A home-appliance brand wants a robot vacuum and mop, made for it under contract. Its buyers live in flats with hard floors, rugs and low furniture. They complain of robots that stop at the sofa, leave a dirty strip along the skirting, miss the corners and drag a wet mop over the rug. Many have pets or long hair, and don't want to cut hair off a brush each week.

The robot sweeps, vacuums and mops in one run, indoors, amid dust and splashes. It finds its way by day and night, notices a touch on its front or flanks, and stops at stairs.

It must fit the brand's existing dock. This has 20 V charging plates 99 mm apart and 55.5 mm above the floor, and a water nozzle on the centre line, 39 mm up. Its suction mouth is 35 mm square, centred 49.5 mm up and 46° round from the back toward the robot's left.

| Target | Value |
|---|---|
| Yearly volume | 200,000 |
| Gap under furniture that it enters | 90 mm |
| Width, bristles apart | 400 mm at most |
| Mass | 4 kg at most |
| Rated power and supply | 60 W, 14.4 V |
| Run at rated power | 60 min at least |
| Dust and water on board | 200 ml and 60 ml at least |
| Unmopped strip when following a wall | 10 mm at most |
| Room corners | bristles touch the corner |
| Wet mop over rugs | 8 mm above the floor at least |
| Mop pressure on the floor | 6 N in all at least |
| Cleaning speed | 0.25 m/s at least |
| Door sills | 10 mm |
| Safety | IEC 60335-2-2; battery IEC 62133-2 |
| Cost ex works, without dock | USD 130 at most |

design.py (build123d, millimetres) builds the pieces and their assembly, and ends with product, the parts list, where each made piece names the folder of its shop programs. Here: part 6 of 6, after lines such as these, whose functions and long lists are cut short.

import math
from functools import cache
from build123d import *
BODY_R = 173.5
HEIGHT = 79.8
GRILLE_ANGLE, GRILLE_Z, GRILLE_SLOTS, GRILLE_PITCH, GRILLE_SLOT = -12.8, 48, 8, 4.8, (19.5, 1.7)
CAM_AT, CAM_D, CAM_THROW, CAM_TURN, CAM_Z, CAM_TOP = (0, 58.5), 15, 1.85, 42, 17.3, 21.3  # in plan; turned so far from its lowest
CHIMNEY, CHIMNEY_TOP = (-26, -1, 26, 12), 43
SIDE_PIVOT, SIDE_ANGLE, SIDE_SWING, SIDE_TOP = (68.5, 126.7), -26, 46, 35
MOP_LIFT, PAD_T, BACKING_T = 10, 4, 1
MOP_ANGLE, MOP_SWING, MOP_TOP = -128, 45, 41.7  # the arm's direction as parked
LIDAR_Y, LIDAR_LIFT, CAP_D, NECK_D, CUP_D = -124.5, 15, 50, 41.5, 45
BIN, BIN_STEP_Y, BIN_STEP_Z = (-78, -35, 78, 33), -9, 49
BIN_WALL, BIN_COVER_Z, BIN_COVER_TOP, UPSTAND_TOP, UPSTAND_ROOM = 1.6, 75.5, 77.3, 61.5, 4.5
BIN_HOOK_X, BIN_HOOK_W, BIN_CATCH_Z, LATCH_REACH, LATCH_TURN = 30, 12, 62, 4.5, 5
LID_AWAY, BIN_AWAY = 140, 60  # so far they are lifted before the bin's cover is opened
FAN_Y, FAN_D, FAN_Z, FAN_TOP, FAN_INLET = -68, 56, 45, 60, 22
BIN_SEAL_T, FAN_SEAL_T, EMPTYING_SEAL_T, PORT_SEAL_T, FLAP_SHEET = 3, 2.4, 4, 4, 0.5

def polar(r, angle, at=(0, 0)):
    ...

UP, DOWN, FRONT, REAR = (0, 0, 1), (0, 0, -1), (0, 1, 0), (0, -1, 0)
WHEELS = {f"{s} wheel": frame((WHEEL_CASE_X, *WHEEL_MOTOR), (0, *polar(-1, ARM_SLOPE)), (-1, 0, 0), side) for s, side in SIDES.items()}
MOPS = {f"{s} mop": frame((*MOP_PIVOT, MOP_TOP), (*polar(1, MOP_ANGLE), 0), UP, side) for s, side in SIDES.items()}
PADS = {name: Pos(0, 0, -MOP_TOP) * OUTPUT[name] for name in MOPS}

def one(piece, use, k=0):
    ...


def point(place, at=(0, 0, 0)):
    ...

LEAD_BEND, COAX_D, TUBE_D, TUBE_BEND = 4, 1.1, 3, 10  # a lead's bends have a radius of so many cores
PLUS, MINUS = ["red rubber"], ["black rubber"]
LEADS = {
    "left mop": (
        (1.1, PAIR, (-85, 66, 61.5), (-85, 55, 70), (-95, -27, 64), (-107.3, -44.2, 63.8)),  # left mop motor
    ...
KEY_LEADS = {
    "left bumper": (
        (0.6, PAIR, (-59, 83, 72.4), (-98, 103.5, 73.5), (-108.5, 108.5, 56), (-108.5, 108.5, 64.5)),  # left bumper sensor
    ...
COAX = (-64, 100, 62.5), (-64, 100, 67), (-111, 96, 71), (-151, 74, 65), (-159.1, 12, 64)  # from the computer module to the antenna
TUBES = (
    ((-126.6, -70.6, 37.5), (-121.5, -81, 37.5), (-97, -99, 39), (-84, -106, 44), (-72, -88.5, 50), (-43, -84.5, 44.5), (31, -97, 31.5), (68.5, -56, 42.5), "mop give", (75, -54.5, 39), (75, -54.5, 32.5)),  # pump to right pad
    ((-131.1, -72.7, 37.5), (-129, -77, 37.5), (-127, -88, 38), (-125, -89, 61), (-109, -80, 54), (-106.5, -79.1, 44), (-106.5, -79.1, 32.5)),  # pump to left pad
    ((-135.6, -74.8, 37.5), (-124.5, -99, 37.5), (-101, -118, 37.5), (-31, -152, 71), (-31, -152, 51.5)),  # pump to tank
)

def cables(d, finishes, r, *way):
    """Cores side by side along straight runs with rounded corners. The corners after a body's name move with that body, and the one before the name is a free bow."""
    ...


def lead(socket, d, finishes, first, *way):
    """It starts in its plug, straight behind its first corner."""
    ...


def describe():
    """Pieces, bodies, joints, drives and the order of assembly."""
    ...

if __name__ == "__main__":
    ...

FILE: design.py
    air = {"of": "air", "in": [0, (CHIMNEY[1] + CHIMNEY[3]) / 2, CHIMNEY_TOP - 2], "out": [*polar(BODY_R - 7, GRILLE_ANGLE - 1), FAN_TOP], "open": {"inlet flap": 30}, "bore": 10}  # from the brush to the grille
    flap_root, latch_half = CHIMNEY[3] + UPSTAND_ROOM + 1, BIN_HOOK_X + BIN_HOOK_W / 2 + 1
    inlet_flap = {"name": "inlet flap", "of": "Inlet flap-1", "box": [[-35, -10, -1], [35, flap_root, 1]], "at": [0, flap_root, UPSTAND_TOP + FLAP_SHEET], "axis": [-1, 0, 0], "range": [0, 30]}
    latch = {"name": "bin latch", "of": "Bin cover-1", "box": [[-latch_half, BIN[3] + 0.1, 50], [latch_half, BIN[3] + 6, BIN_COVER_Z - 0.3]], "at": [0, BIN[3] + 3.1, BIN_COVER_Z - 0.3], "axis": [1, 0, 0], "range": [0, LATCH_TURN], "after": {"lid": LID_AWAY, "bin": BIN_AWAY}}
    product = {
        "name": "Slim round robot vacuum and mop",
        "yearly": 200000,
        **describe(),
        "tools": [{"on": one("Mop disc", n), "at": point(PADS[n], (0, 0, MOP_LIFT)), "payload_kg": 0.03} for n in MOPS],  # the water in a wet cloth
        "rolls": {"along": FRONT, "wheels": [*([n, one("Tyre", n)] for n in WHEELS), ["caster roller", "Caster roller-1"]]},
        # Rails: the battery gives 14.4 V through an 8 A fuse. A P-FET switches it to the motor rail, 4.5 A at work; the controller opens it at the
        # power key, a dropped wheel or a cliff. The dock's 20 V 1.5 A comes in by the contacts, and a charger chip fills the pack at 1.2 A.
        # Pack or dock feed the step-down converters: 3.3 V 2 A, which the power key or the dock starts and the controller holds on, and 5 V 2 A, which it switches.
        # Motor rail: a DRV8870 each for the wheels (limited to 0.59 A), mops (1 A), side brush (0.49 A) and main brush (2.2 A), with the currents of brushes
        # and mops read by the controller; half a DRV8848 (0.15 A) each for the two mop lifts, the two swings, the lidar lift and the brush lift; a FET for
        # the pump; the fan (3.1 A) has its own driver, with a speed input and a tacho output.
        # 5 V: computer module, lidar and camera (to that module), carpet sensor, speaker amplifier. 3.3 V: wheel encoders, drop switches, the six end sensors,
        # bumper, cliff and wall sensors, dock receiver and keys (to the controller), microphones and headroom sensor (to the computer module).
        # LEADS and KEY_LEADS give each one's socket.
        "cables": [
            *(core for socket, runs in (LEADS | KEY_LEADS).items() for run in runs for core in lead(socket, *run)),
            *cables(COAX_D, MINUS, LEAD_BEND * COAX_D, *COAX),
            *(tube for way in TUBES for tube in cables(TUBE_D, ["clear"], TUBE_BEND, *way)),
        ],
        "bends": [["Bellows-1", "Bin-1"], ["Bin seal-1", "Bin-1"], ["Emptying seal-1", "Bin-1"], ["Emptying seal-1", "Bin flap-1"], ["Cover cord-1", "Bin-1"]],
        "limbs": [inlet_flap, latch],
        "show": [
            {"move": {"lidar lift": LIDAR_LIFT, "right mop lift": -MOP_LIFT, "left mop lift": -MOP_LIFT, "lidar scan": 360}, "seconds": 1.5},
            {"move": {"roll": 150, "side brush": 720, "right mop": 720, "left mop": -720, "left roller": -1440, "lidar scan": 1080, "fan": 1440}, "seconds": 1.5, "steady": True},
            {"move": {"roll": 300, "side swing": SIDE_SWING, "mop swing": MOP_SWING, "side brush": 1440, "right mop": 1440, "left mop": -1440, "left roller": -2880, "lidar scan": 1800, "fan": 2880}, "seconds": 1.5, "steady": True},
            {"move": {"side swing": 0, "mop swing": 0, "lidar lift": 0, "right mop lift": 0, "left mop lift": 0, "brush lift": 180 - CAM_TURN}, "seconds": 1.5},
        ],
        "spec": {"size": [None, None, HEIGHT], "grams": 3500, "volts": 14.4, "watts": 60, "flows": [air]},
    }
